**Kick-off memo: six-wheeled bomb disposal robot**

Disposal teams need a remotely driven robot that fetches a suspect object, so that nobody walks up to it. We build about 40 a year, each to order for one customer, who adds tools of his own to the arm.

What it must do:

- Lift 30 kg at 1.6 m ahead of the vehicle's centre, and at 1.2 m to either side.
- Pick up from the floor just ahead of the wheels, and reach 2.2 m high.
- Pass an 800 mm doorway. The base may be 1.7 m long over the tyres.
- Weigh no more than 320 kg, the limit of the customers' van ramps.
- Drive at 2.5 km/h, climb 25° and clear rubble 80 mm high. The wheels should keep pulling where the ground is uneven from left to right.
- Run two hours of mixed work at 24 V, which the vans' chargers supply.
- Work in heavy rain and be hosed down afterwards.
- Show the operator the way ahead and behind, the object being gripped, and the scene from above.
- Stop by one red button on the vehicle that removes drive power without software (ISO 13850), while the picture stays on.
- Feed accessory tools on the arm from outputs that stay dead until the console arms them.

It runs on 16 × 6.50-8 tyres (bead seat 203 mm), which the customers stock.

The works cost should stay under €60,000 per robot. We are a sheet-metal and machining shop. There is no money for moulds, casting dies or press tools, and two fitters build each robot from start to finish, so whatever needs service must come out with hand tools.

The designer's answer:

## What the load asks of arm and base

The held load sits 1.85 m from the elbow. With estimated arm masses, the elbow needs (30×1.85 + 6×1.8 + 14×1.44 + 23×0.6) × 9.81, or about 985 N m.

The doorway sets the harder limit. The robot is 725 mm wide over the tyres, so the tyre centres lie only 280 mm from the middle. At 275 kg, 275×0.28 = 77 kg m holds it upright. The outstretched arm takes about 45 of that, so square to the side at full reach it tips at (77−45)/(1.83−0.28) = 21 kg. Full reach is therefore for work ahead, and side work is done closer in.

The controller holds the arm to this. With the front axle lock home and the hull within 2° of level, it gives full reach up to 45° either side of ahead, where the robot tips at (77−32)/(1.29−0.28) = 45 kg. Beyond 45° it gives 1.2 m, and only with both locks home. Between 2° and 10° of tilt, again only with the front lock home, it gives full reach within 20° of ahead: there 30 kg leave 51 kg m, of which 10° uses 27. Outside these limits the arm may only fold, and turn once folded.

## Choices of layout

| Question | Taken | Rejected, and why |
|---|---|---|
| Uneven ground | Front and rear axles rock 15° | Rigid hull: a stone under one wheel lifts others |
| Wheel drive | A motor at each wheel | One motor a side: its chains would have to cross the rocking pivots |
| Arm | Two links folded in a Z | One boom: with the 0.68 m head hanging, it meets the floor at a single distance |
| Arm joints | Bought linear actuators | A gearbox for 985 N m at the elbow would ride on the arm and help to tip it |
| Structure | Titanium grade 2 | Annealed stainless is no stronger, so no thinner; about 90 kg of plate would become 158 kg, and the robot about 340 kg |
| Battery | Two 12 V, 55 Ah lead-acid | Lithium: saves mass that the 320 kg limit doesn't need, at a higher price |

Welded 6061 aluminium loses much of its strength beside the seams, where the arm's pivot bosses sit. Apart from the mast, it is kept for screwed parts.

## Six wheels that follow the ground

The axles stand 555 mm apart, which makes the base 1,520 mm long. Each rocking axle lets its wheels differ by 560×sin 15° = 145 mm. Its hollow 50 mm pin runs in two greased bronze bushes, 40 mm apart. Peak drive torque and an even share of the robot's weight give (220+115) N m / 40 mm = 8.4 kN on each, or 11 MPa on 50×15 mm.

A spring plunger locks each axle level. For driving, the front one is locked to keep the hull upright and the rear one is free.

Each wheel has a 350 W brushless motor with a 70:1 gearbox and a spring brake. A 25° slope asks 275×9.81×sin 25°×0.205/6 = 39 N m per wheel on average. The motors give 68 N m, which leaves room for uneven loading. The wheel runs on its own axle in two 6206 bearings, so the gearbox carries no wheel load. Half the robot on one wheel bends the 25 mm axle end with 1,350 N × 50 mm, or 44 MPa.

## Turret and arm

The lower arm is 660 mm long and leans backward; the upper arm is 1,290 mm. All three main actuators stand on the turret, so they add little weight to the arm.

| Axis | Needs | Has |
|---|---|---|
| Shoulder | about 640 N m, with the lower arm at 47° and the upper arm dipping 22° | 2 × 6 kN × 94 mm = 1,128 N m |
| Elbow | 985 N m | 12 kN × 105 mm = 1,260 N m at its shortest lever |
| Wrist | (30×0.56 + 6×0.5 + 14×0.15) × 9.81 = 215 N m | 6 kN × 45 mm = 270 N m |
| Claw roll | 30 kg held 100 mm off axis: 29 N m, then seal friction and starting | 30 N m, 45 N m at peak |
| Turret | full load at full reach on a 10° side slope: (45+30×1.83)×9.81×sin 10° = 170 N m, then friction and starting | 190 N m, 300 N m at peak; the ring's friction is to be measured |

The turret turns on a sealed slewing ring of 340 mm. A worm gearmotor of 500:1 drives a 20:48 gear pair, and welded stops end the travel at 112° each way. The actuators and the worm hold without power.

The actuator pins are 16 mm. The elbow's 12 kN on two 8 mm bushes is 47 MPa, which PTFE-lined bushes carry without grease.

## A claw that shuts by pulling

A screw draws a plunger into the barrel with 4,700 N, and four links turn the two fingers shut. Nearly shut, each finger presses at its tip with 2,350×38/238 = 375 N. At a friction of 0.4 that holds 31 kg. In the middle of the jaws, 122 mm from the finger's pivot, it is 732 N, enough for 60 kg. Heavy objects therefore belong deep in the jaws, which have a round hollow and serrations. A friction grip should hold twice its load, or a suspect object may drop. Through a 51:1 gearbox the motor would pull 2,600 N, enough for only 33 kg there; the 103:1 gearbox pulls the 4,700 N with a tenth less motor torque, and shuts the claw from wide open in about 10 s.

The drive board limits the motor's current so that the pull ends at 5,200 N. That stretches the screw's 9.4 mm neck with 75 MPa, loads each link beside its bush with 1,300/(10×6) = 22 MPa and bends the drilled 10 mm finger pins with 1,300 N × 8.5 mm, or 120 MPa, where their steel yields at 200 MPa or more. The set screw on the motor shaft's flat then carries about 6.4 N m, which is to be tested.

## Materials and processes at 40 a year

| Pieces | Material | Process, and what it asks |
|---|---|---|
| Hull, axle boxes, turret plate and forks, arms | Titanium grade 2 | Laser-cut, folded, TIG-welded; pivot seats reamed after welding. Inside radii are 2.5 times the thickness, 5 to 10 mm, as cold folds of 3 to 6 mm can crack |
| Carriers, hubs, spindle, claw barrel, nose block | Aluminium 6061-T6 | Turned, milled or both; the nose block has holes in all six sides |
| Rim halves | Aluminium 5052-H32 | Spun from 3 mm, welded in pairs; no casting die |
| Arm pins | Stainless 420 | Hardened and ground |
| Stub axles, gears | 42CrMo4 | Turned; gears hobbed and hardened |
| Pivot bushes, grip nut | Phosphor bronze | Turned |
| Camera pod, post housings | PA12 | Printed; no mould |
| Gaskets | EPDM and its foam | Laser-cut flat |

Tyres, motors, actuators, bearings, slip rings, cameras, latches and switches are bought.

## Power, stop and cables

A 150 A fuse and a contactor feed five branches through self-resetting breakers, so an overloaded branch comes back without a hatch being opened. The stop button breaks the coils of the contactor and of the relay that alone feeds the wheel brakes. The drives go dead and the brakes close, while the logic and video rail stays on. A separate arming line keeps the accessory outputs shorted until key, stop button and console all agree.

The control, wheel and drive boards talk over CAN. Jacketed cables lead from board to board, through the turret's slip ring, along the inside of the lower arm and on to the head, and are held on both sides of each arm joint.

## Assembly and service

The welded hull takes the middle drives first, then the axle modules, boards, batteries, deck and lids. Wheels, turret, arm, head and mast follow. Once wheel and hub are off and its lead is unplugged, each wheel drive comes out from outside as a cartridge on six screws. The batteries lie under latched lids. The mast unplugs and unscrews. Spare tapped holes on arm and head, closed by screws, take the customers' tools.

## Check against the brief

- **30 kg at 1.6 m ahead:** met by arm and base, by calculation: the load point reaches 1.8 m with the fingers nearly shut, and there the robot tips forward at (275×0.555−45)/(1.83−0.555) = 84 kg. The grip isn't shown yet: deep in the jaws the claw holds 60 kg, just twice the load, but at an assumed friction of 0.4, which is to be tested. Missed at the fingertips, whose 31 kg lacks margin; twice the load there would take a pull of about 9,200 N, with screw, pins and motor to match, so we ask the buyer whether heavy objects may always be gripped deep in the jaws.
- **30 kg at 1.2 m to the side:** met by the base, by calculation, with both axle locks home; it tips at (77−39)/(1.2−0.28) = 41 kg on level ground. With 30 kg out, 77−39−30×0.92 = 10 kg m are left; as the weight is centred roughly 0.5 m up, a side slope of 10/(305×0.5), or about 4°, uses them up. With the rear axle free it tips sooner, so the controller refuses side work until both locks report home and the tilt sensor shows the hull within 2° of level, which uses about half of them; to be tested. As the locks are set by hand before the robot leaves, neither axle follows the ground on such a run. Locks worked from the console, which aren't in the model, would cure it; the buyer has yet to say whether he needs both on one run.
- **Floor to 2.2 m:** met; the tips reach the floor 0.9 m ahead of centre, and 2.8 m up.
- **Doorway and length:** met, 725 and 1,520 mm.
- **Mass:** met at the design figure of 275 kg; to be weighed.
- **Speed:** met, 41 rpm on 205 mm tyres is 3.2 km/h.
- **25° slope:** met on torque; tyre grip to be tested.
- **Rubble:** met, 100 mm under the axle guards.
- **Uneven ground:** missed in part. With the front axle locked, a stone under one front wheel can lift the other front wheel and the middle wheel behind the stone. Springs at the middle wheels would cure it, but let the hull lean under a side load while the rear axle is free; we ask the buyer whether four pulling wheels will do. On the 25° slope with 30 kg aboard they need 39×305/275×6/4 = 65 N m each, close to the motors' 68, so that climb is to be tested.
- **Two hours:** to be tested; 55 Ah is the 20-hour rating, and the 70% or so that comes out in two hours allows about 19 A on average.
- **Rain and hosing:** to be tested.
- **Views:** met with six cameras, shown one at a time.
- **Stop and arming:** provided in the wiring; to be tested.
- **Tyres:** met.
- **Service with hand tools:** provided for wheel drives, actuators, boards and batteries, which screws, plugs and capped pins hold; to be tried on the first robot.
- **Cost:** not costed; quotes and shop hours must be added up against the €60,000 before release. Lead-acid batteries, spun rims, bought actuators and the absence of moulds, dies and press tools serve it.

Weak spots: the limits of reach by slew angle, axle locks and tilt rest on the controller, and that firmware is still to be written; it holds up release. The axle locks are set by hand, before the robot leaves. On a side slope above about 11° the turret can't turn the full load at full reach.

Not yet in the model that follows:

- Middle wheels: release waits for the buyer's answer, as springs would change the hull and the middle drives. Their rate and travel would have to be worked out against the hull's lean under a side load.
- Axle locks worked from the console: needed if the buyer wants side work and a rocking axle on one run.
- A claw pull of about 9,200 N, with screw, pins and motor to match: needed if heavy objects must also be held at the fingertips.

design.py (build123d, millimetres) builds the pieces and their assembly, and ends with product, the parts list, where each made piece names the folder of its shop programs. Its other words: bodies: what moves as one, the first standing still; joins: how the copies of a body hold; joints: a tree, each at 0 in the pose drawn; stops: copies that meet at the end of a range; loops: pins that close a linkage; couples: gears, screws, belts and cables; rolls: how it runs on the floor; order: each copy with the way it comes from, and how far; show: about six seconds of the product at work; along: threaded on before the wire is fixed; yearly: how many are made in a year; spec: the ratings, loads, sizes and flows of such a product; drives: what moves each axis; tools: tool points with their payload; harnesses: wires and cables with their ends, holds and runs, cut to length; tolerances: datums, sizes and fits that matter, by piece. Part 1 of 7:

FILE: design.py
"""Six-wheeled bomb disposal robot with a Z-folding arm. In every link's frame X is forward, Y left and Z up."""
import math
from collections import defaultdict, namedtuple
from contextlib import contextmanager

from build123d import *


X, Y, Z = Vector(1, 0, 0), Vector(0, 1, 0), Vector(0, 0, 1)
SIDES = (1, -1)
CAP, BUTTON, SUNK = "ISO4762", "ISO7380", "ISO10642"
CLEARANCE = {3: 3.4, 4: 4.5, 5: 5.5, 6: 6.6, 8: 9, 10: 11}
PITCH = {3: 0.5, 4: 0.7, 5: 0.8, 6: 1, 8: 1.25, 10: 1.5, 12: 1.75, 16: 1.5, 24: 1.5}
FINE_PITCH = {8: 0.75, 10: 0.75, 12: 1, 22: 1, 24: 1.5}  # of the stems of panel parts
PANEL_NUTS = {8: (10, 2.5, 0.8), 12: (15, 3, 2), 22: (27, 4, 8.5), 24: (30, 4, 11)}  # thread: across flats, height, grams
PANEL_PLAY = 0.3
TI_BEND = 2.5  # inside radius of titanium's cold folds, in thicknesses
FOAM_T, FOAM_W, FOAM_SQUEEZE = 3, 6, 0.9  # a foam seal is bonded by its face and squeezed on its edge
MAIN_LEAD_D, BUS_D, ARM_BUS_D, ACTUATOR_CABLE_D, LEAD_CABLE_D, LAMP_CABLE_D = 10, 8.6, 7.8, 6.2, 5, 3  # cables that pass ties, glands and grommets
# A set of like screws: grip is the length they pass before their thread bites, out the way their heads face.
Screws = namedtuple("Screws", "kind d length grip out points")


def sin(degrees):
    return math.sin(math.radians(degrees))


def cos(degrees):
    return math.cos(math.radians(degrees))


def tan(degrees):
    return math.tan(math.radians(degrees))


def bolt_circle(d, count, z, start=0):
    return [(d / 2 * cos(start + 360 * k / count), d / 2 * sin(start + 360 * k / count), z) for k in range(count)]


def shifted(origin, angle, along, across=0):
    """The point so far along and across a line that leaves origin at that angle."""
    return origin[0] + along * cos(angle) - across * sin(angle), origin[1] + along * sin(angle) + across * cos(angle)


def on_face(origin, normal, along):
    return Plane(origin, along, normal).location


def other_side(screws):
    return screws._replace(out=Vector(screws.out.X, -screws.out.Y, screws.out.Z), points=[(x, -y, z) for x, y, z in screws.points])


def screws_between(screws, x0, x1):
    return screws._replace(points=[point for point in screws.points if x0 < point[0] < x1])


# ---- Pose
YAW, LEAN, INCLUDED, DROOP, CLAW_ROLL, FINGER_OPEN, CAMERA_PAN = 47.3, 32, 60.5, 78, 7.5, 30, 2

# ---- Wheel and drive cartridge: Z along the axle, outward from the wall that carries it
TYRE_R, TYRE_W, TYRE_MID, TYRE_RIB_R, KNOB_H, KNOB_PITCHES = 205, 165, 124, 156, 9, 28
BEAD_R, BEAD_GRIP, BEAD_HALF, RIM_R, RIM_T, RIM_JOINT = 101.5, 1, 68, 117, 3, 111  # bead seat of an 8 inch rim
RIM_OUTER_DEPTH, RIM_INNER_DEPTH, VALVE_Z, VALVE_D = 85, 59, 18, 8
RIM_FLOOR_R, RIM_WALL_R, RIM_STEP = 79, 84, 36
HUB_D, HUB_FLANGE_D, HUB_FROM, HUB_FLANGE, HUB_TO, HUB_CAP_TO = 50, 135, 74, (96, 108), 152, 160
HUB_CAP_ROOM = 1  # the cap seats on the hub's end and clears the rim, however thick its spun halves come out
CARRIER_FLANGE_D, CARRIER_FLANGE_T, CARRIER_SPIGOT_D, CARRIER_D, CARRIER_TO = 140, 8, 108, 76, 70
AXLE_SEAT_D, AXLE_END_D, AXLE_FROM, AXLE_COLLAR = 30, 25, -36, (18, 44)
WHEEL_BEARING, WHEEL_SEAL, WHEEL_SEAL_AT = (30, 62, 16), (30, 52, 7), 62  # 6206 and DIN 3760: bore, outside, width
AXLE_KEY, HUB_KEY, AXLE_KEYS_AT, AXLE_KEY_FLOOR = (8, 7, 28), (8, 7, 50), (-18, 114), 8.5  # DIN 6885 A
WALL_T = 6
DRAW = 1  # a shaft ends so far inside its hub, so that its end screw clamps the hub on the shoulder
CARRIER_SCREWS = Screws(CAP, 6, 16, CARRIER_FLANGE_T, Z, bolt_circle(120, 6, CARRIER_FLANGE_T))
GEARMOTOR_SCREWS = Screws(CAP, 6, 25, CARRIER_FLANGE_T + WALL_T, Z, bolt_circle(90, 4, CARRIER_FLANGE_T, 45))
WHEEL_WASHER_T = 2
WHEEL_BOLTS = Screws(CAP, 10, 20, 2 * RIM_T + WHEEL_WASHER_T, Z, bolt_circle(116, 3, RIM_JOINT + RIM_T + WHEEL_WASHER_T))
HUB_CAP_SCREWS = Screws(SUNK, 5, 16, HUB_CAP_TO - HUB_TO, Z, bolt_circle(38, 5, HUB_CAP_TO, 36))
AXLE_SCREW = Screws(SUNK, 8, 25, HUB_CAP_TO - HUB_TO + DRAW, Z, [(0, 0, HUB_CAP_TO)])
MOTOR_LEAD_AT = (-30, 0, -138)

# ---- Hull: origin on the middle axle
WHEELBASE, HULL_X, HULL_Y, HULL_BOTTOM, FLOOR_T, BAY_TOP, END_WALL_T = 555, 435, 156, -60, 4, 140, 8
INSIDE_Y, FLOOR_Z, INSIDE_X = HULL_Y - WALL_T, HULL_BOTTOM + FLOOR_T, HULL_X - END_WALL_T
FENDER_KNEE, FENDER_SLOPE, FENDER_Y, FENDER_GAP_Y, FENDER_T = (152, 250), 55, 320, 205, 3
FENDER_TIP_Z, FENDER_FOOT_Z = 143, 98
DECK_Z, DECK_T, DECK_HALF, SKIRT_H, SKIRT_T = 200, 10, 183, 44, 2
DECK_TOP = DECK_Z + DECK_T
BEAM_X, BEAM_W, BEAM_H, RAIL_ALONG, RAIL_W, RAIL_H = 158, 25, 12, 72, 20, 8
BULKHEAD_X, BULKHEAD_T, BULKHEAD_TOP, SHIM_T = 180, 10, 165, 1
BATTERY, BATTERY_X, MAT_T, BATTERY_POSTS = (138, 229, 207), 277, 3, (-50, 85)
BATTERY_TOP = FLOOR_Z + MAT_T + BATTERY[2]
STRAP_X, STRAP_W, STRAP_T, STRAP_FOOT, STRAP_TRAVEL, STRAP_PLAY = 286, 64, 4, 16, 2, 0.3
SIDE_COVER_X, SIDE_COVER_TOP, SIDE_COVER_SLOPE, SIDE_COVER_T = (191, 392), 75, 18, 1.5
SIDE_COVER_Y = HULL_Y + SIDE_COVER_T
LID_FROM, LID_TO, LID_TOP, LID_FLAT_Y, LID_Y, LID_EAVE, LID_FOOT, LID_T = 198, 439, 181, 130, 158.8, 160, 133, 2
LID_RIB_X, LID_PLATE_T = 350, 3
COAMING_X, LID_SEAL, LID_SEAL_ROOM = (195, 204), 5, 3.5  # one foam seal runs round the bay's rim and over the coaming; the latches squeeze it by 30%
HULL_DRAINS_X = (-390, 0, 390)
CAMERA_BEAM, CAMERA_BEAM_Y, CAMERA_BEAM_TOP, SWITCH_X, SWITCH_D = (290, 466), 38, 220, 318, 22
HANDLE_Y, HANDLE_D, HANDLE_X, HANDLE_Z, HANDLE_SLOPE = 113, 22, (322, 428), 226, 12
LATCH_X, EAR_Z = 352, (142, 186)
HULL_PORT_Z, HULL_PORT_D = 104, 24  # charging socket and breather
TETHER_AT, SOCKET_D = (-45, 118), 12  # the control cable's sock is shackled to a hole of the rear axle guard


def slope_x(z, depth=0):
    """X of the fender's slope at height z, so deep under its outer face."""
    return FENDER_KNEE[0] + (FENDER_KNEE[1] - z) / tan(FENDER_SLOPE) - depth / sin(FENDER_SLOPE)


def down_slope(z):
    return (FENDER_KNEE[1] - z) / sin(FENDER_SLOPE)


def side_cover_edge(x):
    return SIDE_COVER_TOP - (x - SIDE_COVER_X[0]) * tan(SIDE_COVER_SLOPE)


SLOPE = Pos(FENDER_KNEE[0], 0, FENDER_KNEE[1]) * Rot(0, FENDER_SLOPE, 0)
ENDS = (Location(), Rot(0, 0, 180))
FENDER_SCREWS = Screws(BUTTON, 4, 12, FENDER_T, Z, [(RAIL_ALONG, y, 0) for y in (-120, -40, 40, 120)])
BULKHEAD_SCREWS = Screws(BUTTON, 5, 16, WALL_T + SHIM_T, Y, [(BULKHEAD_X + BULKHEAD_T / 2, HULL_Y, z) for z in (-27, 33, 93)])
STRAP_SCREWS = Screws(BUTTON, 4, 12, SIDE_COVER_T + WALL_T + STRAP_PLAY, Y, [(x, SIDE_COVER_Y, side_cover_edge(x) - 10) for x in (STRAP_X - 19, STRAP_X + 19)])
SIDE_COVER_SCREWS = Screws(BUTTON, 4, 6, SIDE_COVER_T, Y, [(x, SIDE_COVER_Y, side_cover_edge(x) - 10) for x in (197, 229, 343, 381)] + [(203, SIDE_COVER_Y, z) for z in (27, -8, -43)] + [(381, SIDE_COVER_Y, -43)])
DECK_SCREWS = Screws(CAP, 10, 25, DECK_T, Z, [(a * BEAM_X, b * 132, DECK_TOP) for a in SIDES for b in SIDES])
LATCH_SCREWS = Screws(BUTTON, 4, 8, 2, Y, [(LATCH_X, HULL_Y + 2, z) for z in (84, 112)])
KEEPER_SCREWS = Screws(BUTTON, 3, 6, 3, Y, [(LATCH_X + a * 13, LID_Y + LID_PLATE_T + 3, 176) for a in SIDES])
DRIVE_CAMERA = Pos(CAMERA_BEAM[1], 0, (LID_TOP + CAMERA_BEAM_TOP - LID_T) / 2) * Rot(0, 90, 0) * Rot(0, 0, 90)
CAMERA_BEAM_SCREWS = [Screws(BUTTON, 4, 8, LID_T, a * X, [(a * CAMERA_BEAM_Y, b * 7, -8) for b in SIDES]) for a in SIDES]
CAMERA_MODULE_SCREWS = Screws(BUTTON, 3, 12, 6, Z, [(a * 17, a * 8, 26) for a in SIDES])
DRIVE_LAMP_Y, DRIVE_LAMP_D, LENS_D, CAMERA_SPIGOT_L = 25, 9, 20, 15
FUSE_SCREWS = Screws(CAP, 4, 10, 4, Z, [(a * 22, 0, 4) for a in SIDES])
CONTACTOR_SCREWS = Screws(CAP, 4, 10, 4, Z, [(0, a * 34, 4) for a in SIDES])

# ---- End axle module: origin on its axle, X away from the hull
AXLE_BOX_X, AXLE_BOX_Z, AXLE_SHELL_T, AXLE_BACK_T, AXLE_SEAM_X, AXLE_SWING = 85, 83, 4, 10, 40, 15
GUARD_OUTLINE = [(-95, -90, 10), (-60, -105, 40), (80, -105, 50), (138, -40, 60), (140, 32, 60), (116, 74, 60), (80, 98, 20), (64, 122, 14), (-12, 122, 14), (-42, 98, 20), (-95, 92, 10)]
PIVOT = Pos(HULL_X, 0, 0) * Rot(0, 90, 0)  # Z along the pivot, from the hull's end wall outward
PIVOT_D, PIVOT_BORE, PIVOT_BUSH_D, PIVOT_HOUSING_D, PIVOT_FLANGE_D, PIVOT_PILOT_D = 50, 28, 56, 70, 108, 40
PIVOT_HOUSING, PIVOT_COLLAR_T, PIVOT_WASHER_T, LOCKNUT_H = (-35, 20), 3, 2, 11
PIVOT_BUSH_L, V_RING = 15, (64, 74, 7)  # the room between the bushes is full of grease, which leaves under a V-ring: its seat, outside and fitted width
NIPPLE, NIPPLE_THREAD = on_face((-PIVOT_FLANGE_D / 2, 0, 5), -X, Y), (6, 5.5)  # on top of the housing's flange, where a gun reaches it between hull and axle
PIVOT_FACE = WHEELBASE - AXLE_BOX_X - HULL_X
PIVOT_THREAD = (-54, -39)  # M50 x 1.5 for a KM10 locknut
HOUSING_SCREWS = Screws(CAP, 8, 20, 10, Z, bolt_circle(88, 6, 10, 30))
PIVOT_PIN_SCREWS = Screws(CAP, 8, 20, AXLE_BACK_T, Z, bolt_circle(88, 6, PIVOT_FACE + AXLE_BACK_T, 30))
BUFFER, STOP_LUG, STOP_AT = (30, 20), (32, 40, 12), (125, 65)
BUFFER_SQUEEZE = 5  # at the end of the swing, so that a buffer carries the axle before a tyre reaches the lid
AXLE_STOPS = [Pos(HULL_X + PIVOT_FACE / 2, a * STOP_AT[0], STOP_AT[1]) for a in SIDES]  # on top of the axle's lugs
BUFFER_SEATS = [Rot(a * AXLE_SWING, 0, 0) * stop * Pos(0, 0, BUFFER[1] - BUFFER_SQUEEZE) * Rot(0, 180, 0) for a, stop in zip(SIDES, AXLE_STOPS)]
LOCK_AT, LOCK_BOSS_D, LOCK_BOSS_L, LOCK_THREAD, LOCK_PIN_D, LOCK_STROKE, LOCK_GAP = (110, -15), 36, 22, 24, 16, 16, 2
LOCK, LOCK_BACK = on_face((INSIDE_X, *LOCK_AT), X, Y), -28

# ---- Hatches: one on each axle module, and two in the belly for the boards, fuses and contactor; Z outward from the wall
HATCH_WINDOW, HATCH_GASKET, HATCH_COVER, HATCH_COVER_T = (116, 52), (122.5, 58.5), (141, 72), 10
GASKET_T, GASKET_ROOM = 2, 1.6  # the cover seats on metal and squeezes the gasket by a fifth
HATCH_SCREWS = Screws(BUTTON, 4, 14, HATCH_COVER_T, Z, [(x, y, HATCH_COVER_T) for a in SIDES for x, y in [(-110, a * 65), (0, a * 65), (110, a * 65), (a * 132, 0)]])
AXLE_HATCH, BELLY_HATCH = on_face((AXLE_BOX_X, 0, 0), X, Y), on_face((100, 0, HULL_BOTTOM), -Z, Y)

# ---- Circuit boards
BOARD_T, SPACER_H = 1.6, 6
DRIVE_BOARD, POWER_BOARD = (130, 80), (190, 96)
BOARD_SCREWS = Screws(CAP, 3, 12, BOARD_T + SPACER_H, Z, [(a * 59, y, BOARD_T) for a in SIDES for y in (-34, 12)])
POWER_BOARD_SCREWS = Screws(CAP, 3, 12, BOARD_T + SPACER_H, Z, [(x, a * 42, BOARD_T) for x in (-89, 0, 89) for a in SIDES] + [(x, -42, BOARD_T) for x in (-36, 58)])
POWER_STUD, POWER_PIN, POWER_PIN_HOLE, POWER_PIN_L, INSULATOR_T = (13, 7, 12), 1.1, 1.47, 3.5, 1.5  # a press-fit terminal: width and height of its block, length of its M6 stud
POWER_PINS = [(2.54 * i, 2.54 * k) for i in range(-2, 3) for k in range(-2, 3)]
SOCKET_ROW = 28
DRIVE_SOCKETS = {"J1": (-48, SOCKET_ROW), "J2": (48, SOCKET_ROW), "J3": (-22, SOCKET_ROW), "J4": (22, SOCKET_ROW), "J5": (0, SOCKET_ROW), "J6": (-54, -12), "J7": (54, -12), "J8": (0, 13.5)}
WHEEL_SOCKETS = {"J1": (0, SOCKET_ROW), "J3": (-32, SOCKET_ROW), "J4": (32, SOCKET_ROW)}
CONTROL_SOCKETS = {"J1": (0, SOCKET_ROW), "J2": (-48, SOCKET_ROW), "J3": (48, SOCKET_ROW), "J4": (-54, -12)}
POWER_SOCKETS = {"J1": (-50, -34), "J2": (72, -34), "J3": (20, -40), "J4": (70, SOCKET_ROW), "J5": (-70, SOCKET_ROW), "J6": (36, SOCKET_ROW), "J7": (0, SOCKET_ROW), "J8": (-18, -38), "J9": (46, -38), "J10": (-36, SOCKET_ROW)}
POWER_BRANCHES = {"J4": ("FRONT", 40), "J5": ("REAR", 40), "J6": ("MIDDLE", 40), "J7": ("ARM", 20), "J10": ("TURRET", 10)}  # each with the amps of its breaker
POWER_FUSES = {**{ref: (POWER_SOCKETS[ref][0] - 6, 6) for ref in ("J7", "J10")}, "J8": (4, -26), "J9": (36, -26)}
POWER_BREAKERS = {ref: (POWER_SOCKETS[ref][0] - 4, 0) for ref in ("J4", "J5", "J6")}
POWER_STUDS = {"J1": "+24V", "J2": "GND", "J3": "+24V_BATTERY"}
BUS_PINS = ["GND", "GND", "GND", "CANH", "CANL", "VIDEO_P", "VIDEO_N", "+24V", "+24V", "+24V", "+24V_LOGIC", "LINE_P", "LINE_N", "ARMED"]  # no supply lies next to ARMED
WHEEL_BUS_PINS = ["GND"] * 4 + ["CANH", "CANL"] + ["+24V"] * 4 + ["+24V_LOGIC", "+24V_BRAKE"]
CONTROL_PINS = ["+24V_LOGIC", "GND", "COIL", "CANH", "CANL", "+24V_KEY", "GND", "VIDEO_P", "VIDEO_N", "ARMED"]
RADIO_PINS = ["+24V_RADIO", "GND", "CANH", "CANL", "AUDIO", "VIDEO_P", "VIDEO_N", "LINE_P", "LINE_N"]
ACCESSORY_PINS = ["+24V_ACC", "GND", "CANH", "CANL", "ARMED"]
REAR_WALL_PINS = ["+24V_CHARGE", "GND", "LINE_P", "LINE_N"]
SWITCH_PINS = {"front": ["STOP", "COIL", "ARM1", "ARM2"], "rear": ["+24V_KEY", "+24V_LOGIC", "ARM2", "ARM3"]}  # two contacts each


def motor_pins(channel):
    return [channel + "_FWD", channel + "_BRAKE", "+5V", channel + "_REV", channel + "_FWD", "GND", channel + "_SENSE", channel + "_REV"]


def wheel_pins(channel):
    return [net if net in ("GND", "+5V") else f"{channel}_{net}" for net in ("U", "BRAKE", "GND", "V", "+5V", "GND", "W", "U", "HALL1", "HALL2", "V", "HALL3", "HEAT", "W")]


def camera_pins(number):
    return [f"+24V_CAM{number}", "GND", f"VIDEO{number}_P", f"VIDEO{number}_N", f"LAMP{number}"]


def lock_pins(number):
    return [f"LOCK{number}", "GND"]


ZOOM_PINS = camera_pins(1)[:4] + ["ZOOM", "GND", "AUDIO", "+24V_AUX", "CANH", "CANL"]  # ZOOM is a serial line for zoom and focus
RIM_DRAFT = (RIM_WALL_R - RIM_FLOOR_R) / (RIM_OUTER_DEPTH - RIM_STEP)
VALVE = on_face((-RIM_FLOOR_R - VALVE_Z * RIM_DRAFT, 0, VALVE_Z), Vector(1, 0, RIM_DRAFT), Y)
AXLE_BOARD_AT = on_face((AXLE_BOX_X + GASKET_ROOM - SPACER_H, 0, 10), -X, -Y)
POWER_BOARD_AT = on_face((BULKHEAD_X - SPACER_H, 0, 108), -X, -Y)
CONTROL_BOARD_AT = on_face((BULKHEAD_X - SPACER_H, 0, 5), -X, -Y)
HULL_BOARDS_AT = [on_face((BULKHEAD_X - SPACER_H, a * 70, 62), -X, -Y) for a in SIDES]
FUSE_AT, CONTACTOR_AT = (on_face((BULKHEAD_X, y, -18), -X, -Z) for y in (70, -60))

# ---- Turret: origin on its axis, on top of its plate
RING_H, RING_STEP, RING_D, RING_RACE_D, RING_BORE = 39, 8, 340, 285, 230
TURRET_T, TURRET_D = 16, 390
TURRET_Z = DECK_TOP + RING_H + RING_STEP + TURRET_T
TURRET_MODULE, TURRET_TEETH, PINION_TEETH, TURRET_GEAR_Z, PINION_Z = 2.5, 48, 20, (-55, -27), (6, 38)
PINION_X, PINION_BORE, PINION_KEY = -TURRET_MODULE * (TURRET_TEETH + PINION_TEETH) / 2, 25, (8, 7, 30)
GEAR_PILOT_D, SLIP_RING_D, SLIP_RING_FLAT, CUSHION_W = 60, 44, 18, 3
RING_CIRCLES, GEAR_CIRCLE, TURRET_DOWEL = (316, 254), 92, (8, 20)
DECK_DOWELS, PLATE_DOWELS, GEAR_DOWELS = bolt_circle(RING_CIRCLES[0], 2, DECK_TOP, 90), bolt_circle(RING_CIRCLES[1], 2, -TURRET_T, 90), bolt_circle(GEAR_CIRCLE, 2, -TURRET_T)
RING_SCREWS = Screws(CAP, 8, 45, RING_H - 3, Z, bolt_circle(RING_CIRCLES[0], 12, DECK_TOP + RING_H - 3, 15))
TURRET_SCREWS = Screws(SUNK, 8, 25, TURRET_T, Z, bolt_circle(RING_CIRCLES[1], 12, 0, 15))
TURRET_GEAR_SCREWS = Screws(SUNK, 8, 25, TURRET_T, Z, bolt_circle(GEAR_CIRCLE, 6, 0, 30))
TURRET_MOTOR_SCREWS = Screws(SUNK, 6, 20, DECK_T, Z, [(a * 20, b * 34, 0) for a in SIDES for b in SIDES])
PINION_CAP_T = 4
PINION_SCREW = Screws(SUNK, 5, 16, PINION_CAP_T + DRAW, Z, [(0, 0, PINION_Z[1] + PINION_CAP_T)])
TURRET_SWING, TURRET_STOP, TURRET_STOP_R = 112, (30, 12, 30), 90  # the stops lie inside the slewing ring; the controller halts 2 degrees before them
SLIP_RING_SCREWS = Screws(CAP, 4, 10, 4, Z, [(a * 36, 0, 4) for a in SIDES])
SHOULDER, RAM_FOOT, RAM_Y = (30, 37), (200, 70), 180
CHEEK_T, FORK_HALF, FORK_WEB_X, FORK_WEB_TOP = 8, 19, (186, 190), 52
BOX_X, BOX_Y, BOX_SIDE_T, BOX_FRONT_H, BOX_KNEE, BOX_FRONT_T, HOOD_T = (-130, 120), 143, 10, 62, (-40, 120), 4, 2
BOX_SLOPE = math.degrees(math.atan2(BOX_KNEE[1] - BOX_FRONT_H, BOX_X[1] - BOX_KNEE[0]))
BOX_MID_Y = BOX_Y - BOX_SIDE_T / 2
BOX_FOOT_SCREWS = Screws(SUNK, 5, 25, TURRET_T, -Z, [(x, BOX_MID_Y, -TURRET_T) for x in (-105, 0, 95)])
BOX_FRONT_SCREWS = Screws(BUTTON, 4, 12, BOX_FRONT_T, X, [(BOX_X[1] + BOX_FRONT_T, a * BOX_MID_Y, z) for a in SIDES for z in (14, 46)])
BOX_BLANK_SCREWS = Screws(BUTTON, 4, 6, 0, X, [(BOX_X[1] + BOX_FRONT_T, -74, z) for z in (14, 38)])  # they close the holes for a further socket
HOOD_TOP_SCREWS = Screws(CAP, 4, 10, HOOD_T, Z, [(x, a * BOX_MID_Y, BOX_KNEE[1] + HOOD_T) for a in SIDES for x in (-110, -60)])
HOOD_SLOPE = Pos(BOX_KNEE[0], 0, BOX_KNEE[1]) * Rot(0, BOX_SLOPE, 0)
HOOD_SLOPE_SCREWS = Screws(CAP, 4, 10, HOOD_T, Z, [(x, a * BOX_MID_Y, HOOD_T) for a in SIDES for x in (85, 150)])
HOOD_VENT_AT, HOOD_EAVE, HOOD_BAR = (-112, 20), 12, (12, 240, 8)
HOOD_BARS = [Pos(-60, 0, BOX_KNEE[1]), HOOD_SLOPE * Pos(150, 0, 0)]
HOOD_BAR_SCREWS = Screws(CAP, 4, 10, HOOD_T, Z, [(0, k * BOX_MID_Y / 4, HOOD_T) for k in range(-3, 4)])
FRONT_GLANDS, SIDE_GLAND, TURRET_CAMERA_AT, BOX_VENT_AT = [(106, 24), (39, 16), (-106, 24)], (22, 80), (66, 36), (-48, 26)
TURRET_BOARDS_AT = [on_face((-58, a * (BOX_Y - BOX_SIDE_T - SPACER_H), 52), -a * Y, a * X) for a in SIDES]

# ---- Pivots of the arm
PIN_D, BUSH_D, BUSH_L, BUSH_COLLAR_D, BUSH_COLLAR_T, END_PLAY, RUNNING_PLAY = 20, 23, 15, 30, 1.5, 0.5, 0.06
RAM_PIN_D, CLAW_PIN_D, PIN_CAP_D, PIN_CAP_T, PIVOT_CAP_D, PIVOT_CAP_T = 16, 10, 22, 4, 50, 13
LINER_T, RAM_BUSH_L = 1, 8  # plain bushes keep the pins off the titanium
RAM_BUSH_D, CLAW_BUSH_D = RAM_PIN_D + 2 * LINER_T, CLAW_PIN_D + 2 * LINER_T
PIN_CAP_SCREW = Screws(SUNK, 5, 12, PIN_CAP_T, Z, [(0, 0, PIN_CAP_T)])
PIVOT_CAP_SCREW = Screws(SUNK, 8, 25, PIVOT_CAP_T, Z, [(0, 0, PIVOT_CAP_T)])
KEEPER_CAP_SCREWS = Screws(SUNK, 4, 20, PIVOT_CAP_T, Z, bolt_circle(35, 3, PIVOT_CAP_T))

# ---- Lower arm: origin on the shoulder, the elbow along -X
LOWER_ARM, LOWER_PLATE_T, ROD_PIN, BOSS_D = 660, 8, (-625, 95), 48
LOWER_Y = RAM_Y + FORK_HALF - BUSH_COLLAR_T - END_PLAY
LOWER_INSIDE_Y = LOWER_Y - LOWER_PLATE_T
SHOULDER_BOSS_L = 2 * (LOWER_Y - RAM_Y) - LOWER_PLATE_T
ARM_RAIL_X, ARM_RAIL_Z, ARM_RAIL_T, RAIL_COVER_T, RAIL_PITCH = (-564, -70), (-22, 48), 18, 2, 40
RAIL_ROWS, RAIL_COVER_Y = (ARM_RAIL_Z[0] + 8, ARM_RAIL_Z[1] - 8), LOWER_INSIDE_Y - ARM_RAIL_T - RAIL_COVER_T
ARM_RAIL_SCREWS = Screws(BUTTON, 5, 16, LOWER_PLATE_T, Y, [(sum(ARM_RAIL_X) / 2 + RAIL_PITCH * k, LOWER_Y, z) for k in range(-6, 7) for z in RAIL_ROWS])
RAIL_COVER_SCREWS = Screws(BUTTON, 4, 10, RAIL_COVER_T, -Y, [(sum(ARM_RAIL_X) / 2 + RAIL_PITCH * (k + 0.5), RAIL_COVER_Y, z) for k in range(-6, 6) for z in RAIL_ROWS])
KNEE_SCREWS = Screws(BUTTON, 5, 8, 0, Y, [(x, LOWER_Y, z) for x, z in [(-596, 60), (-630, 60), (-603, -3)]])  # they close the holes for tool mounts
CROSS_X, CROSS_W, CROSS_Z, CROSS_T = -332, 66, (-48, -25), 3
STUD_AT, STUD_L, STUD_PLATE_T = (-482, -46), 39, 3
STUD_SCREW = Screws(CAP, 6, 20, LOWER_PLATE_T + STUD_PLATE_T, -Y, [(STUD_AT[0], LOWER_INSIDE_Y, STUD_AT[1])])

# ---- Upper arm: origin on the elbow
WRIST, ARM_Y, ARM_SIDE_T, ARM_TOP, ARM_SHEET_T, ARM_BELLY, ARM_TAIL, ARM_ROOF_END = (1290, 22), 76, 4, 99, 3, -22, -30, 1170
WING = [(ARM_TAIL, 150), (245, 150), (335, 125), (465, 125), (535, ARM_Y + 0.1)]
ELBOW_TUBE_D, ELBOW_TUBE_Y = 36, 152
ELBOW_BOSS_L = LOWER_INSIDE_Y - ELBOW_TUBE_Y - BUSH_COLLAR_T - END_PLAY
ELBOW_ROD_PIN, WRIST_RAM_FOOT, RIB_Y, RIB_T, BELLY_X = (225, 25), (890, 12), 15, 8, (200, 352)
WING_PLUG_D, WING_BULKHEAD_X, ARM_BULKHEAD_T = 24, 345, 4
PANEL_X, PANEL_Z, PANEL_T, PANEL_LIP, PANEL_BARS_X, PANEL_BAR = (414, 804), -8, 2, 48, (424, 786), (20, 8)
PANEL_SCREWS = Screws(BUTTON, 4, 8, PANEL_T, -Z, [(x, a * 62, PANEL_Z - PANEL_T) for x in PANEL_BARS_X for a in SIDES])
ARM_CAMERA_X, ARM_EYES = 562, [(765, -48), (832, -46), (1030, -40), (1092, -42)]  # the camera stands ahead of the folded elbow actuator
ARM_CAMERA_SCREWS = Screws(CAP, 4, 8, PANEL_T, Z, [(ARM_CAMERA_X + x, 0, PANEL_Z + PANEL_T) for x in (-5, 25)])
PANEL_WINDOW, PANEL_VENT_X, REST_PAD_X, REST_PAD = (447, 690, -24, 24), 717, 752, (30, 32, 12)
REST_PAD_SCREWS = Screws(BUTTON, 4, 20, REST_PAD[2] + PANEL_T, -Z, [(REST_PAD_X, a * 9, PANEL_Z - PANEL_T - REST_PAD[2]) for a in SIDES])
ARM_GLANDS = {"rear": {"arm bus gland": (-56, 74), "camera gland": (46, 34)}, "front": {"wrist bus gland": (-54, 70), "wrist gland": (54, 70)}}
ARM_SIDE_SCREWS = Screws(BUTTON, 4, 6, 0, Y, [(x, ARM_Y, z) for x, z in [(595, -18), (735, -18), (818, 12), (818, 54)]])  # they close the holes for tool mounts
ARM_ROOF = ARM_TOP + ARM_SHEET_T
ARM_BOARD_AT = on_face((670, 0, ARM_TOP - SPACER_H), -Z, X)
RADIO_AT, ARM_MODULE_AT = on_face((478, 30, ARM_TOP), -Z, X), on_face((545, -28, ARM_TOP), -Z, X)
MODULE_SCREWS = Screws(CAP, 3, 6, 3, Z, [(a * 33, 0, 3) for a in SIDES])
AERIAL_AT, AERIAL_D, ARM_SIDE_HOLE = (410, 101), 10, (486, 38)
MAST_X, BRACKET_X, BRACKET_Z, BRACKET_H, BRACKET_FLOOR, DOUBLER_T = 414, (372, 496), (-20, 98), 36, 10, 6
BRACKET_SCREWS = Screws(CAP, 5, 45, BRACKET_H + ARM_SHEET_T, -Y, [(MAST_X + a * 28, -WING[2][1] - BRACKET_H, z) for a in SIDES for z in (14, 82)])
WING_NOSE = math.degrees(math.atan2(WING[3][1] - WING[4][1], WING[4][0] - WING[3][0]))
WING_POSTS = [on_face((*shifted(WING[3], -WING_NOSE, 50), z), Vector(sin(WING_NOSE), cos(WING_NOSE), 0), Z) for z in (50, 28)]
WING_WAIST = math.degrees(math.atan2(WING[1][1] - WING[2][1], WING[2][0] - WING[1][0]))
WING_SCREWS = [Screws(BUTTON, 4, 6, 0, Vector(sin(slant), cos(slant), 0), [(*shifted(corner, -slant, along), z) for along, z in points])  # they close the holes for tool mounts
               for corner, slant, points in ((WING[3], WING_NOSE, [(16, 20), (68, 20)]), (WING[1], WING_WAIST, [(46, 40)]))]
POST_D = 8

# ---- Mast: origin at the foot of its tube, in the side bracket; it is unplugged and unscrewed for stowing
MAST_HALF, MAST_WALL, MAST_T, MAST_H, PAN_H, MAST_GROMMET_Z = 15, 3, 4, 950, 62, 200
MAST_Y = -WING[2][1] - BRACKET_FLOOR - MAST_HALF
MAST_SOCKET_AT = (MAST_X, -95)
MAST_ROOT_SCREWS = Screws(CAP, 6, 12, MAST_WALL, -Y, [(0, MAST_HALF - MAST_WALL, z) for z in (14, 38, 62, 86)])
MAST_HEAD_SCREWS = Screws(BUTTON, 4, 10, MAST_T, Y, [(a * 11, MAST_HALF + MAST_T, MAST_H - z) for a in SIDES for z in (12, 46)])
PAN_FLANGE_H, POD, POD_WALL, POD_OFFSET = 18, (-27, 151, 48, 116), 3, 18
TILT_Z, TILT_DROP, TILT_CASE_Y, TILT_FLANGE_T, TILT_FORK_T, TILT_R = 35, 30, (-14, 40), 8, 4, 20
TILT_FACE, TILT_LEAD = TILT_CASE_Y[0] - TILT_FLANGE_T, (0, 13)
PAN_SCREWS = Screws(CAP, 4, 10, TILT_FORK_T, Z, bolt_circle(30, 3, TILT_FORK_T, 90))
TILT_SHAFT_SCREWS = Screws(CAP, 3, 8, TILT_FORK_T, -Y, [(x, TILT_FACE - TILT_FORK_T, TILT_Z + z) for x, z, _ in bolt_circle(22, 3, 0, 30)])
POD_BASE_SCREWS = Screws(CAP, 4, 10, 4, Z, [(a * 13, y, TILT_DROP + 4) for a in SIDES for y in (-6, 32)])
POD_BASE_AT, POD_WINDOW_D, POD_LENS_Z = Pos(0, POD_OFFSET, TILT_DROP), 34, 32
POD_SCREWS = Screws(CAP, 4, 10, 4, -Z, [(x, a * (POD[2] - 8), 0) for x in (POD[0] + 8, POD[1] - 34) for a in SIDES])
ZOOM_SCREWS = Screws(CAP, 4, 10, 4, -Z, [(x, 0, 0) for x in (70, 110)])

# ---- Head: origin on the wrist
HEAD_L, HEAD_Y, HEAD_CHEEK_T, HEAD_Z, HEAD_COVER_T, FRONT_PLATE_T = 310, 78, 6, 55, 3, 6
HEAD_OUT_Y, HEAD_OUT_Z, NOSE_TO = HEAD_Y + HEAD_CHEEK_T, HEAD_Z + HEAD_COVER_T, HEAD_L - FRONT_PLATE_T
HEAD_BACK, HEAD_WEB, NOSE_FROM, CRANK, CRANK_Y, CRANK_T = (68, 80), (230, 240), 262, (-55, 58), 9, 10
HEAD_CHEEK = [(NOSE_TO, -HEAD_OUT_Z), (NOSE_TO, HEAD_OUT_Z), (165, 68, 40), (57, 86, 6), (44, 133, 6), (12, 134, 20), (-50, 100, 40), (-138, 38, 20), (-146, -12, 20), (-116, -HEAD_OUT_Z, 20)]
BRIDGE_X, BRIDGE_Z = (8, 38), (119, 129)
HEAD_HOOD_KNEE, HEAD_HOOD_LEAN, HEAD_HOOD_DROP = (46, BRIDGE_Z[1] + HOOD_T), 15, 74
HEAD_HOOD_FACE = on_face((HEAD_HOOD_KNEE[0], 0, HEAD_HOOD_KNEE[1]), Vector(cos(HEAD_HOOD_LEAN), 0, sin(HEAD_HOOD_LEAN)), Y)
HEAD_HOOD_SCREWS = Screws(BUTTON, 4, 10, HOOD_T, Z, [(sum(BRIDGE_X) / 2, y, HEAD_HOOD_KNEE[1]) for y in (-42, 0, 42)])
CHEEK_SCREWS = Screws(BUTTON, 5, 16, HEAD_CHEEK_T, Y, [(x, HEAD_OUT_Y, z) for x, z in [(74, -40), (74, 0), (74, 40), (235, -46), (235, -28), (272, -46), (272, 46), (292, 0), (15, 124), (31, 124)]])
CRANK_SCREWS = Screws(CAP, 5, 25, HEAD_BACK[1] - HEAD_BACK[0], X, [(HEAD_BACK[1], a * (CRANK_Y + CRANK_T / 2), z) for a in SIDES for z in (-36, 36)])
WEB_FOOT = (46, -22)  # the web stands on the nose block, so that the roll gears' centres are set by two dowels
WEB_SCREWS = Screws(CAP, 6, 45, NOSE_FROM - HEAD_WEB[0], -X, [(HEAD_WEB[0], a * 54, -30) for a in SIDES])
WEB_DOWELS, DOWEL = [(NOSE_FROM, a * 54, -43) for a in SIDES], (5, 16)
DOWEL_POSITION = 0.02  # the zone in which the pin holes of web and nose block lie
HEAD_LID_SCREWS = Screws(BUTTON, 4, 10, HEAD_COVER_T, Z, [(x, a * 56, HEAD_OUT_Z) for x in (74, 284) for a in SIDES])
HEAD_FLOOR_SCREWS = HEAD_LID_SCREWS._replace(out=-Z, points=[(x, y, -z) for x, y, z in HEAD_LID_SCREWS.points])
LID_EDGE_SCREWS = Screws(BUTTON, 3, 6, 0, Z, [(88 + 22 * k, a * 70, HEAD_OUT_Z) for k in range(5) for a in SIDES])  # they close the holes for tool mounts
FRONT_PLATE_SCREWS = Screws(SUNK, 6, 16, FRONT_PLATE_T, X, [(HEAD_L, a * 66, b * 43) for a in SIDES for b in SIDES])
SPIGOT_L = 66
SPIGOT_SCREW = Screws(CAP, 8, 70, SPIGOT_L - 10, Z, [(0, 0, SPIGOT_L - 10)])
LAMP_Y, LAMP_W, LAMP_T, LAMP_UP, LAMP_LENS_UP = 74, 34, 30, (-36, 22), -19
LAMP_SCREWS = Screws(BUTTON, 4, 10, HOOD_T, -Z, [(a * (LAMP_Y - 8), up, -HOOD_T) for a in SIDES for up in (-17, -29)])
POST_HOUSING_X, POST_HOUSING_Y, POST_HOUSING_H, GUIDE_X = (206, 238), 68, 27, 284
TOP_POSTS = [on_face((POST_HOUSING_X[1], y, HEAD_OUT_Z + 14), X, Y) for y in (28, 54, -28, -54)]
POST_HOUSING_SCREWS = Screws(BUTTON, 3, 30, POST_HOUSING_H, Z, [(x, a * y, HEAD_OUT_Z + POST_HOUSING_H) for x, y in ((226, 10), (215, 60)) for a in SIDES])
POST_GROMMETS, POST_GROMMET_D, FOAM_ROOM, HEAD_DRAIN_X = [(218, a * 41) for a in SIDES], 10, FOAM_T - FOAM_SQUEEZE, 249  # the housings of the posts squeeze a foam gasket by 30%
GUIDE_SCREW = Screws(CAP, 4, 30, 21, Z, [(GUIDE_X, 0, HEAD_OUT_Z + 18)])
SIDE_POD_X, SIDE_POD_H, SIDE_POD_FACE, SIDE_POD_HALF, POD_CABLE_HOLE = 225, 26, 21, 40, (226, 26)
SIDE_POD_ROOM = -34  # where its hollow begins
SIDE_POSTS = [on_face((SIDE_POD_FACE, a * 13, 12), X, Y) for a in SIDES]
SIDE_POD_SCREWS = Screws(BUTTON, 4, 10, 5, Z, [(x, a * y, 5) for x, y in ((-42, 24), (27, 28)) for a in SIDES])
LOOP_AT, LOOP_ANGLE, LOOP = (-48, 44), 122, (76, 48, 24)
HEAD_BOARD_AT, HEAD_MODULE_AT = on_face((156, SPACER_H - HEAD_Y, -4), Y, -X), on_face((150, HEAD_Y, 34), -Y, X)
CAMERA_Y, CAMERA_CHEEK_T, CAMERA_AXIS, CAMERA_DIP = 37, 25, (288, 190), 38
CAMERA_BACK, CAMERA_RISE, PLINTH_X, PLINTH_TOP = (150, 182), 20, (146, 204), 142
PLINTH_SCREWS = Screws(BUTTON, 5, 12, HEAD_COVER_T, -Z, [(x, a * 22, HEAD_Z) for x in (PLINTH_X[0] + 10, PLINTH_X[1] - 10) for a in SIDES])
CAMERA_FOOT_SCREWS = Screws(BUTTON, 4, 35, CAMERA_CHEEK_T, Y, [(x, CAMERA_Y + CAMERA_CHEEK_T, 132) for x in (174, 196)])
CAMERA_SIDE_SCREWS = CAMERA_FOOT_SCREWS._replace(points=[(x, CAMERA_Y + CAMERA_CHEEK_T, z) for x, z in [(154, 166), (222, 196), (272, 212), (303, 204), (303, 177), (272, 165)]])
CAMERA_BLOCK, CAMERA_BLOCK_T, BLOCK_PLATE_T, CAMERA_BLOCK_AT = (175, 260, 146, 184), 16, 1.5, (220, 167)
BLOCK_PLATE_Y = CAMERA_Y + CAMERA_CHEEK_T + CAMERA_BLOCK_T + BLOCK_PLATE_T
CAMERA_BLOCK_SCREW = Screws(CAP, 4, 50, BLOCK_PLATE_Y - CAMERA_Y, Y, [(CAMERA_BLOCK_AT[0], BLOCK_PLATE_Y, CAMERA_BLOCK_AT[1])])
CAMERA_RIGHT_SCREW = other_side(CAMERA_FOOT_SCREWS._replace(points=[(CAMERA_BLOCK_AT[0], CAMERA_Y + CAMERA_CHEEK_T, CAMERA_BLOCK_AT[1])]))
CAMERA_NOSE = Pos(CAMERA_AXIS[0], 0, CAMERA_AXIS[1]) * Rot(0, CAMERA_DIP, 0)
CAMERA_ROOF = Pos(CAMERA_BACK[0], 0, CAMERA_BACK[1]) * Rot(0, -CAMERA_RISE, 0)
CAMERA_FACE, CAMERA_BROW, CAMERA_CHIN, VISOR_T, VISOR_TIP = 35, 33, -28, 2, 70
VISOR_SCREWS = Screws(BUTTON, 3, 8, VISOR_T, Z, [(28, a * 28, CAMERA_BROW + VISOR_T) for a in SIDES])
SHADE_SCREWS = Screws(BUTTON, 3, 8, VISOR_T, Z, [(30, a * 26, VISOR_T) for a in SIDES])
HEAD_GLAND, LID_GLAND, LID_GROMMETS = (-44, 22), (104, 22), [(102, a * 58) for a in SIDES]

# ---- Roll drive and claw: Z along the roll axis from the head's front face, X toward the upper finger
ROLL = Pos(HEAD_L, 0, 0) * Rot(0, 90, 0) * Rot(0, 0, 180)
ROLL_BEARING, ROLL_BEARINGS_AT, ROLL_SEAL = (60, 78, 10), (-44, -16), (65, 75, 5)  # 6812
ROLL_MODULE, ROLL_TEETH, ROLL_PINION_TEETH, ROLL_GEAR_Z = 1.5, 48, 18, (-62, -50)
ROLL_PINION_Z, ROLL_PINION_BORE, ROLL_KEY = (-68, -50), 12, 4
ROLL_CAP_D, ROLL_CAP_T = 16, 3
ROLL_PINION_SCREW = Screws(SUNK, 4, 12, ROLL_CAP_T + DRAW, Z, [(0, 0, ROLL_PINION_Z[1] + ROLL_CAP_T)])
ROLL_PINION_Y = -ROLL_MODULE * (ROLL_TEETH + ROLL_PINION_TEETH) / 2
ROLL_MOTOR_AT = Pos(0, ROLL_PINION_Y, HEAD_WEB[0] - HEAD_L)
ROLL_MOTOR_SCREWS = Screws(SUNK, 4, 16, HEAD_WEB[1] - HEAD_WEB[0], Z, bolt_circle(35, 4, HEAD_WEB[1] - HEAD_WEB[0], 45))
CLAW_FLANGE_D, SPINDLE_FLANGE, CLAW_FLANGE_T, SPINDLE_BORE, GRIP_MOTOR_FACE = 116, (4, 14), 8, 34, -8
BARREL_D, BARREL_TO, BARREL_LIP_D, BARREL_FLAT, BARREL_FLOOR, PLUNGER_D = 85, 114, 92, 38.5, 33, 56
CLAW_FLANGE_SCREWS = Screws(SUNK, 4, 16, CLAW_FLANGE_T, Z, bolt_circle(104, 12, SPINDLE_FLANGE[1] + CLAW_FLANGE_T, 15))
BARREL_DOWEL, ROLL_PILOT, BARREL_PILOT, PILOT_L, PILOT_PLAY = (0, 37), 40, 50, 3, 0.04  # pilots keep gear, cup and barrel on the spindle's axis
GRIP_BEARING_AT, SET_SCREW_Z, SPINDLE_PLUG_D = SPINDLE_FLANGE[1] + PILOT_L, 9, 6
BARREL_RELIEF = 0.5  # over the end of the pilot, so that the barrel seats on the spindle's flange alone
ROLL_GEAR_CIRCLE, CLAW_SLIP_RING_D, CLAW_SLIP_RING_FLAT, STAY_T = 50, 22, 9, 3
ROLL_GEAR_DOWEL = (ROLL_GEAR_CIRCLE / 2, 0, ROLL_BEARINGS_AT[0])  # the pilot centres the gear; one dowel clocks it and takes 1.8 kN at peak torque
CUP_END, CUP_END_T, CUP_FLANGE_T, CLAW_ROTOR_D = -150, 8, 3, 10
CLAW_ROTOR_SCREWS = Screws(CAP, 3, 8, 2, -Z, bolt_circle(30, 2, CUP_END - 2))
ROLL_GEAR_SCREWS = Screws(CAP, 4, 30, CUP_FLANGE_T + ROLL_BEARINGS_AT[0] - ROLL_GEAR_Z[0], -Z, bolt_circle(ROLL_GEAR_CIRCLE, 4, ROLL_GEAR_Z[0] - CUP_FLANGE_T, 45))
GRIP_MOTOR_SCREWS = Screws(CAP, 3, 10, 5, Z, bolt_circle(24, 4, GRIP_MOTOR_FACE + 5, 45))
STAY_X = HEAD_L + CUP_END - 20
STAY_SCREWS = Screws(BUTTON, 3, 6, HEAD_COVER_T, -Z, [(STAY_X - 14, a * 12, -HEAD_OUT_Z) for a in SIDES])
LINK_ROOT, LINK_L, FINGER_ROOT_X, FINGER_KNUCKLE, CROSSHEAD_R = (57, 85), 100, 18, (51, 38), 11
FINGER_T, FINGER_GAP, LINK_T, SIDE_PLAY = 8, 19, 6, 0.5
FINGER_Y = FINGER_GAP / 2 + FINGER_T
FINGER_L, JAW, JAW_HOLLOW, FINGER_RANGE = 238, 0.5 - FINGER_ROOT_X, (92, 122), (0, 36)
SERRATION, SERRATED = (4, 1.6), [(52, 76), (172, 180), (216, 238)]  # pitch and depth, and where the jaws have it
FINGER_SPACERS = [(56, -2), (98, 39), (140, 41), (184, 14)]
FINGER_SCREWS = Screws(SUNK, 4, 35, FINGER_T + FINGER_GAP, Z, [(x, y, FINGER_T) for x, y in FINGER_SPACERS])
LUG_SCREWS = Screws(CAP, 6, 16, 8, X, [(BARREL_FLAT + 8, 0, LINK_ROOT[1] + a * 20) for a in SIDES])
PLUNGER_FACE, PLUNGER_BACK, NUT_FLANGE_T, NUT_L, NUT_D, LEAD_D, STOP_HOLE_D = -21, -80, 5, 20, 22, 12, 14

CROSSHEAD_SCREWS = Screws(CAP, 6, 70, PLUNGER_FACE - 3 - PLUNGER_BACK + NUT_FLANGE_T, -Z, bolt_circle(34, 2, PLUNGER_BACK - NUT_FLANGE_T))


def knuckle(opening):
    """X and Z of the pin between link and finger, and Z of the finger's root, at that opening of the fingers."""
    along, out = shifted((0, FINGER_ROOT_X), opening, *FINGER_KNUCKLE)
    z = LINK_ROOT[1] + math.sqrt(LINK_L ** 2 - (out - LINK_ROOT[0]) ** 2)
    return out, z, z - along


def grip_travel(opening):
    return knuckle(opening)[2] - knuckle(FINGER_OPEN)[2]


LEAD_TO = round(knuckle(FINGER_RANGE[1])[2] + PLUNGER_BACK - NUT_FLANGE_T + NUT_L, 1)  # at full opening the nut meets the stop screw in the grip screw's end

# ---- The links in the product's frame
HULL = Pos(0, 0, TYRE_R) * Rot(0, 0, 180)
TURRET = HULL * Pos(0, 0, TURRET_Z) * Rot(0, 0, YAW)


def at(point, y=0):
    return Pos(point[0], y, point[1])


def arm_frames(lean, included, droop):
    lower = TURRET * at(SHOULDER) * Rot(0, lean, 0)
    upper = lower * Pos(-LOWER_ARM, 0, 0) * Rot(0, -included, 0)
    return lower, upper, upper * at(WRIST) * Rot(0, droop, 0)


LOWER, UPPER, HEAD = arm_frames(LEAN, INCLUDED, DROOP)
NOSE = HEAD * ROLL
CLAW = NOSE * Rot(0, 0, CLAW_ROLL)
PLUNGER = CLAW * Pos(0, 0, knuckle(FINGER_OPEN)[2])
MAST = UPPER * Pos(MAST_X, MAST_Y, 0)
PAN = MAST * Pos(0, 0, MAST_H + PAN_FLANGE_H) * Rot(0, 0, CAMERA_PAN)
TILT = PAN * Pos(0, 0, TILT_Z)
ACROSS = Plane(TURRET).y_dir

# ---- Linear actuators: origin on the rear eye, X toward the rod's eye
Ram = namedtuple("Ram", "frame span body guide width rod")


def ram(foot, eye, *sizes):
    line = eye.position - foot.position
    return Ram(Plane(foot.position, line, line.cross(ACROSS)).location, line.length, *sizes)


SHOULDER_RAMS = [ram(TURRET * at(RAM_FOOT, a * RAM_Y), LOWER * at(ROD_PIN, a * RAM_Y), 388, 398, 64, 18) for a in SIDES]
ELBOW_RAM = ram(TURRET * at(RAM_FOOT), UPPER * at(ELBOW_ROD_PIN), 405, 500, 64, 20)
WRIST_RAM = ram(UPPER * at(WRIST_RAM_FOOT), HEAD * at(CRANK), 275, 284, 48, 16)
RAM_NECK, RAM_CAPS, RAM_SOCKET, ELBOW_RAM_COVER = 38, (24, 20), (44, 12), 85


# ======== Sketches and features that the pieces share

FEATURES = defaultdict(list)  # the holes, turned profiles, folds and teeth of the pieces built so far, for the machine programs


def corner_arcs(corners, closed=True):
    """For each corner (u, v, radius): where the line before it ends, the middle of its arc if it has one, and where the next line starts."""
    points, arcs = [Vector(c[0], c[1]) for c in corners], []
    for k, (corner, p) in enumerate(zip(corners, points)):
        if len(corner) < 3 or not corner[2] or not closed and k in (0, len(points) - 1):
            arcs.append((p, None, p))
            continue
        back, on = (points[k - 1] - p).normalized(), (points[(k + 1) % len(points)] - p).normalized()
        half = back.get_angle(on) / 2
        arcs.append((p + back * corner[2] / tan(half), p + (back + on).normalized() * corner[2] * (1 / sin(half) - 1), p + on * corner[2] / tan(half)))
    return arcs


def joined(arcs):
    with BuildSketch() as sketch:
        with BuildLine():
            for k, (start, middle, end) in enumerate(arcs):
                if (start - arcs[k - 1][2]).length > 1e-6:
                    Line(arcs[k - 1][2], start)
                if middle is not None:
                    ThreePointArc(start, middle, end)
        make_face()
    return sketch.sketch


def outline(corners):
    """A polygon; a third number rounds its corner."""
    return joined(corner_arcs(corners))


def belt(circles):
    """The outline that runs anticlockwise round circles (u, v, radius); a negative radius makes a hollow."""
    normals = []
    for a, b in zip(circles, circles[1:] + circles[:1]):
        gap = math.dist(a[:2], b[:2])
        normals.append(math.degrees(math.atan2(b[1] - a[1], b[0] - a[0]) - math.acos((a[2] - b[2]) / gap)))
    arcs = []
    for k, (u, v, r) in enumerate(circles):
        sweep_angle = (normals[k] - normals[k - 1]) % 360 - (360 if r < 0 else 0)
        arcs.append([Vector(*shifted((u, v), normals[k - 1] + sweep_angle * f, r)) for f in (0, 0.5, 1)])
    return joined(arcs)


def oblong(u0, u1, v0, v1, radius=0):
    return outline([(u0, v0, radius), (u1, v0, radius), (u1, v1, radius), (u0, v1, radius)])


def centred(half_u, half_v, radius=0):
    return oblong(-half_u, half_u, -half_v, half_v, radius)


def both_halves(corners, about="u"):
    """A half outline and its mirror image, with u or v turned round."""
    return corners + [((-c[0], c[1]) if about == "u" else (c[0], -c[1])) + tuple(c[2:]) for c in reversed(corners)]


def discs(d, *centres):
    with BuildSketch() as sketch:
        with Locations(*(centres or [(0, 0)])):
            Circle(d / 2)
    return sketch.sketch


def slots(width, *ends):
    with BuildSketch() as sketch:
        for a, b in ends:
            SlotCenterPoint(((a[0] + b[0]) / 2, (a[1] + b[1]) / 2), b, width)
    return sketch.sketch


def hexagon(across_flats):
    with BuildSketch() as sketch:
        RegularPolygon(across_flats / 2, 6, major_radius=False)
    return sketch.sketch


def flatted(d, flat):
    """A circle with a flat so far from its centre, on its +u side."""
    v = math.sqrt(d * d / 4 - flat * flat)
    return joined([(Vector(flat, v), Vector(-d / 2, 0), Vector(flat, -v))])


def strip_sides(path, t, radius):
    """Both faces of a strip that lies on the right of a path, bent to that inside radius."""
    points = [Vector(*p) for p in path]
    ways = [(b - a).normalized() for a, b in zip(points, points[1:])]
    near, far = [], []
    for k, p in enumerate(points):
        before, after = ways[max(k - 1, 0)], ways[min(k, len(ways) - 1)]
        right = Vector(before.Y + after.Y, -before.X - after.X) * t / (1 + before.dot(after))
        turn = before.cross(after).Z
        radii = (0, 0) if abs(turn) < 1e-9 else (radius, radius + t) if turn > 0 else (radius + t, radius)
        near.append((p.X, p.Y, radii[0]))
        far.append((p.X + right.X, p.Y + right.Y, radii[1]))
    return near, far


def pad(sketch, axis, start, end, mode=Mode.ADD, place=Location()):
    """Extrudes a sketch along X (drawn in y, z), Y (in x, z) or Z (in x, y)."""
    low, high = sorted((start, end))
    plane = Plane(place * {"X": Plane.YZ.offset(low), "Y": Plane.XZ.offset(-high), "Z": Plane.XY.offset(low)}[axis].location)
    extrude(sketch.moved(plane.location), high - low, dir=plane.z_dir, mode=mode)


def pocket(sketch, axis, start, end, place=Location()):
    pad(sketch, axis, start, end, Mode.SUBTRACT, place)


def fold(path, t, radius, axis, start, end):
    """Sheet folded along a path, with all its bends parallel to the axis."""
    near, far = strip_sides(path, t, radius)
    pad(outline(near + far[::-1]), axis, start, end)
    FEATURES["folds"].append(dict(face=near, t=t, radius=radius, axis=axis))


def lathe(profile, mode=Mode.ADD, place=Location()):
    """Revolves a profile of (diameter, z) about Z; a third number chamfers that corner."""
    points, corners = [Vector(c[0] / 2, c[1]) for c in profile], []
    for k, (corner, p) in enumerate(zip(profile, points)):
        neighbours = (points[k - 1], points[(k + 1) % len(points)])
        corners += [p + (n - p).normalized() * corner[2] for n in neighbours] if len(corner) > 2 else [p]
    corners = [(p.X, p.Y) for p in corners]
    revolve(outline(corners).moved(place * Plane.XZ.location), Axis.Z.located(place), mode=mode)
    FEATURES["profiles"].append(corners)


def ring(bore, d, z0, z1, edge=0):
    extra = (edge,) if edge else ()
    lathe([(bore, z0, *extra), (d, z0, *extra), (d, z1, *extra), (bore, z1, *extra)])


def groove(d, z0, z1, outside):
    revolve(oblong(d / 2, outside / 2 + 1, z0, z1).moved(Plane.XZ.location), Axis.Z, mode=Mode.SUBTRACT)
    FEATURES["grooves"].append((d, z0, z1, outside))


def bore(planes, d, depth, point=False):
    top = (Align.CENTER, Align.CENTER, Align.MAX)
    with Locations(*planes):
        Cylinder(d / 2, depth, align=top, mode=Mode.SUBTRACT)
        if point:
            with Locations((0, 0, -depth)):
                Cone(0, d / 2, d / 2 / tan(59), align=top, mode=Mode.SUBTRACT)


def seats(screws, place=Location(), depth=0):
    return [Plane(place * Plane(Vector(p) - screws.out * depth, z_dir=screws.out).location) for p in screws.points]


def drilled(planes, d, depth, **more):
    bore(planes, d, depth)
    FEATURES["holes"] += [dict(plane=p, d=d, depth=depth, **more) for p in planes]


def reamed(d, point, y0, y1, **more):
    """A reamed hole along Y."""
    drilled([Plane((point[0], max(y0, y1), point[1]), z_dir=Y)], d, abs(y1 - y0), ream=True, **more)


def clearance_holes(screws, place=Location(), depth=None, sunk=True):
    planes, d = seats(screws, place), CLEARANCE[screws.d]
    sink = 2.24 * screws.d if screws.kind == SUNK and sunk else 0
    drilled(planes, d, depth or screws.grip, sink=sink)
    if sink:
        with Locations(*planes):
            Cone(d / 2, sink / 2, (sink - d) / 2, align=(Align.CENTER, Align.CENTER, Align.MAX), mode=Mode.SUBTRACT)


def threaded(planes, d, through=0, thread=0, pitch=0, **more):
    """Tapped holes: through so thick a wall, or blind with so long a thread."""
    pitch = pitch or PITCH[d]
    core = round(d - pitch + 0.001, 1)
    bore(planes, d, through or thread)
    if not through:
        bore(planes, core, thread + 2 * pitch, point=True)
    FEATURES["holes"] += [dict(plane=p, d=core, depth=through or thread + 2 * pitch, tap=d, pitch=pitch, thread=thread, **more) for p in planes]


def tapped_holes(screws, place=Location(), through=0, **more):
    threaded(seats(screws, place, screws.grip), screws.d, through, 0 if through else math.ceil(screws.length - screws.grip + 1.5 * PITCH[screws.d]), **more)


def fine_threaded(planes, d, wall):
    """Seats for panel parts whose nuts could not be reached."""
    threaded(planes, d, wall, pitch=FINE_PITCH[d])


def dowel_holes(d, points, out, depth, **more):
    drilled([Plane(point, z_dir=out) for point in points], d, depth, ream=True, **more)
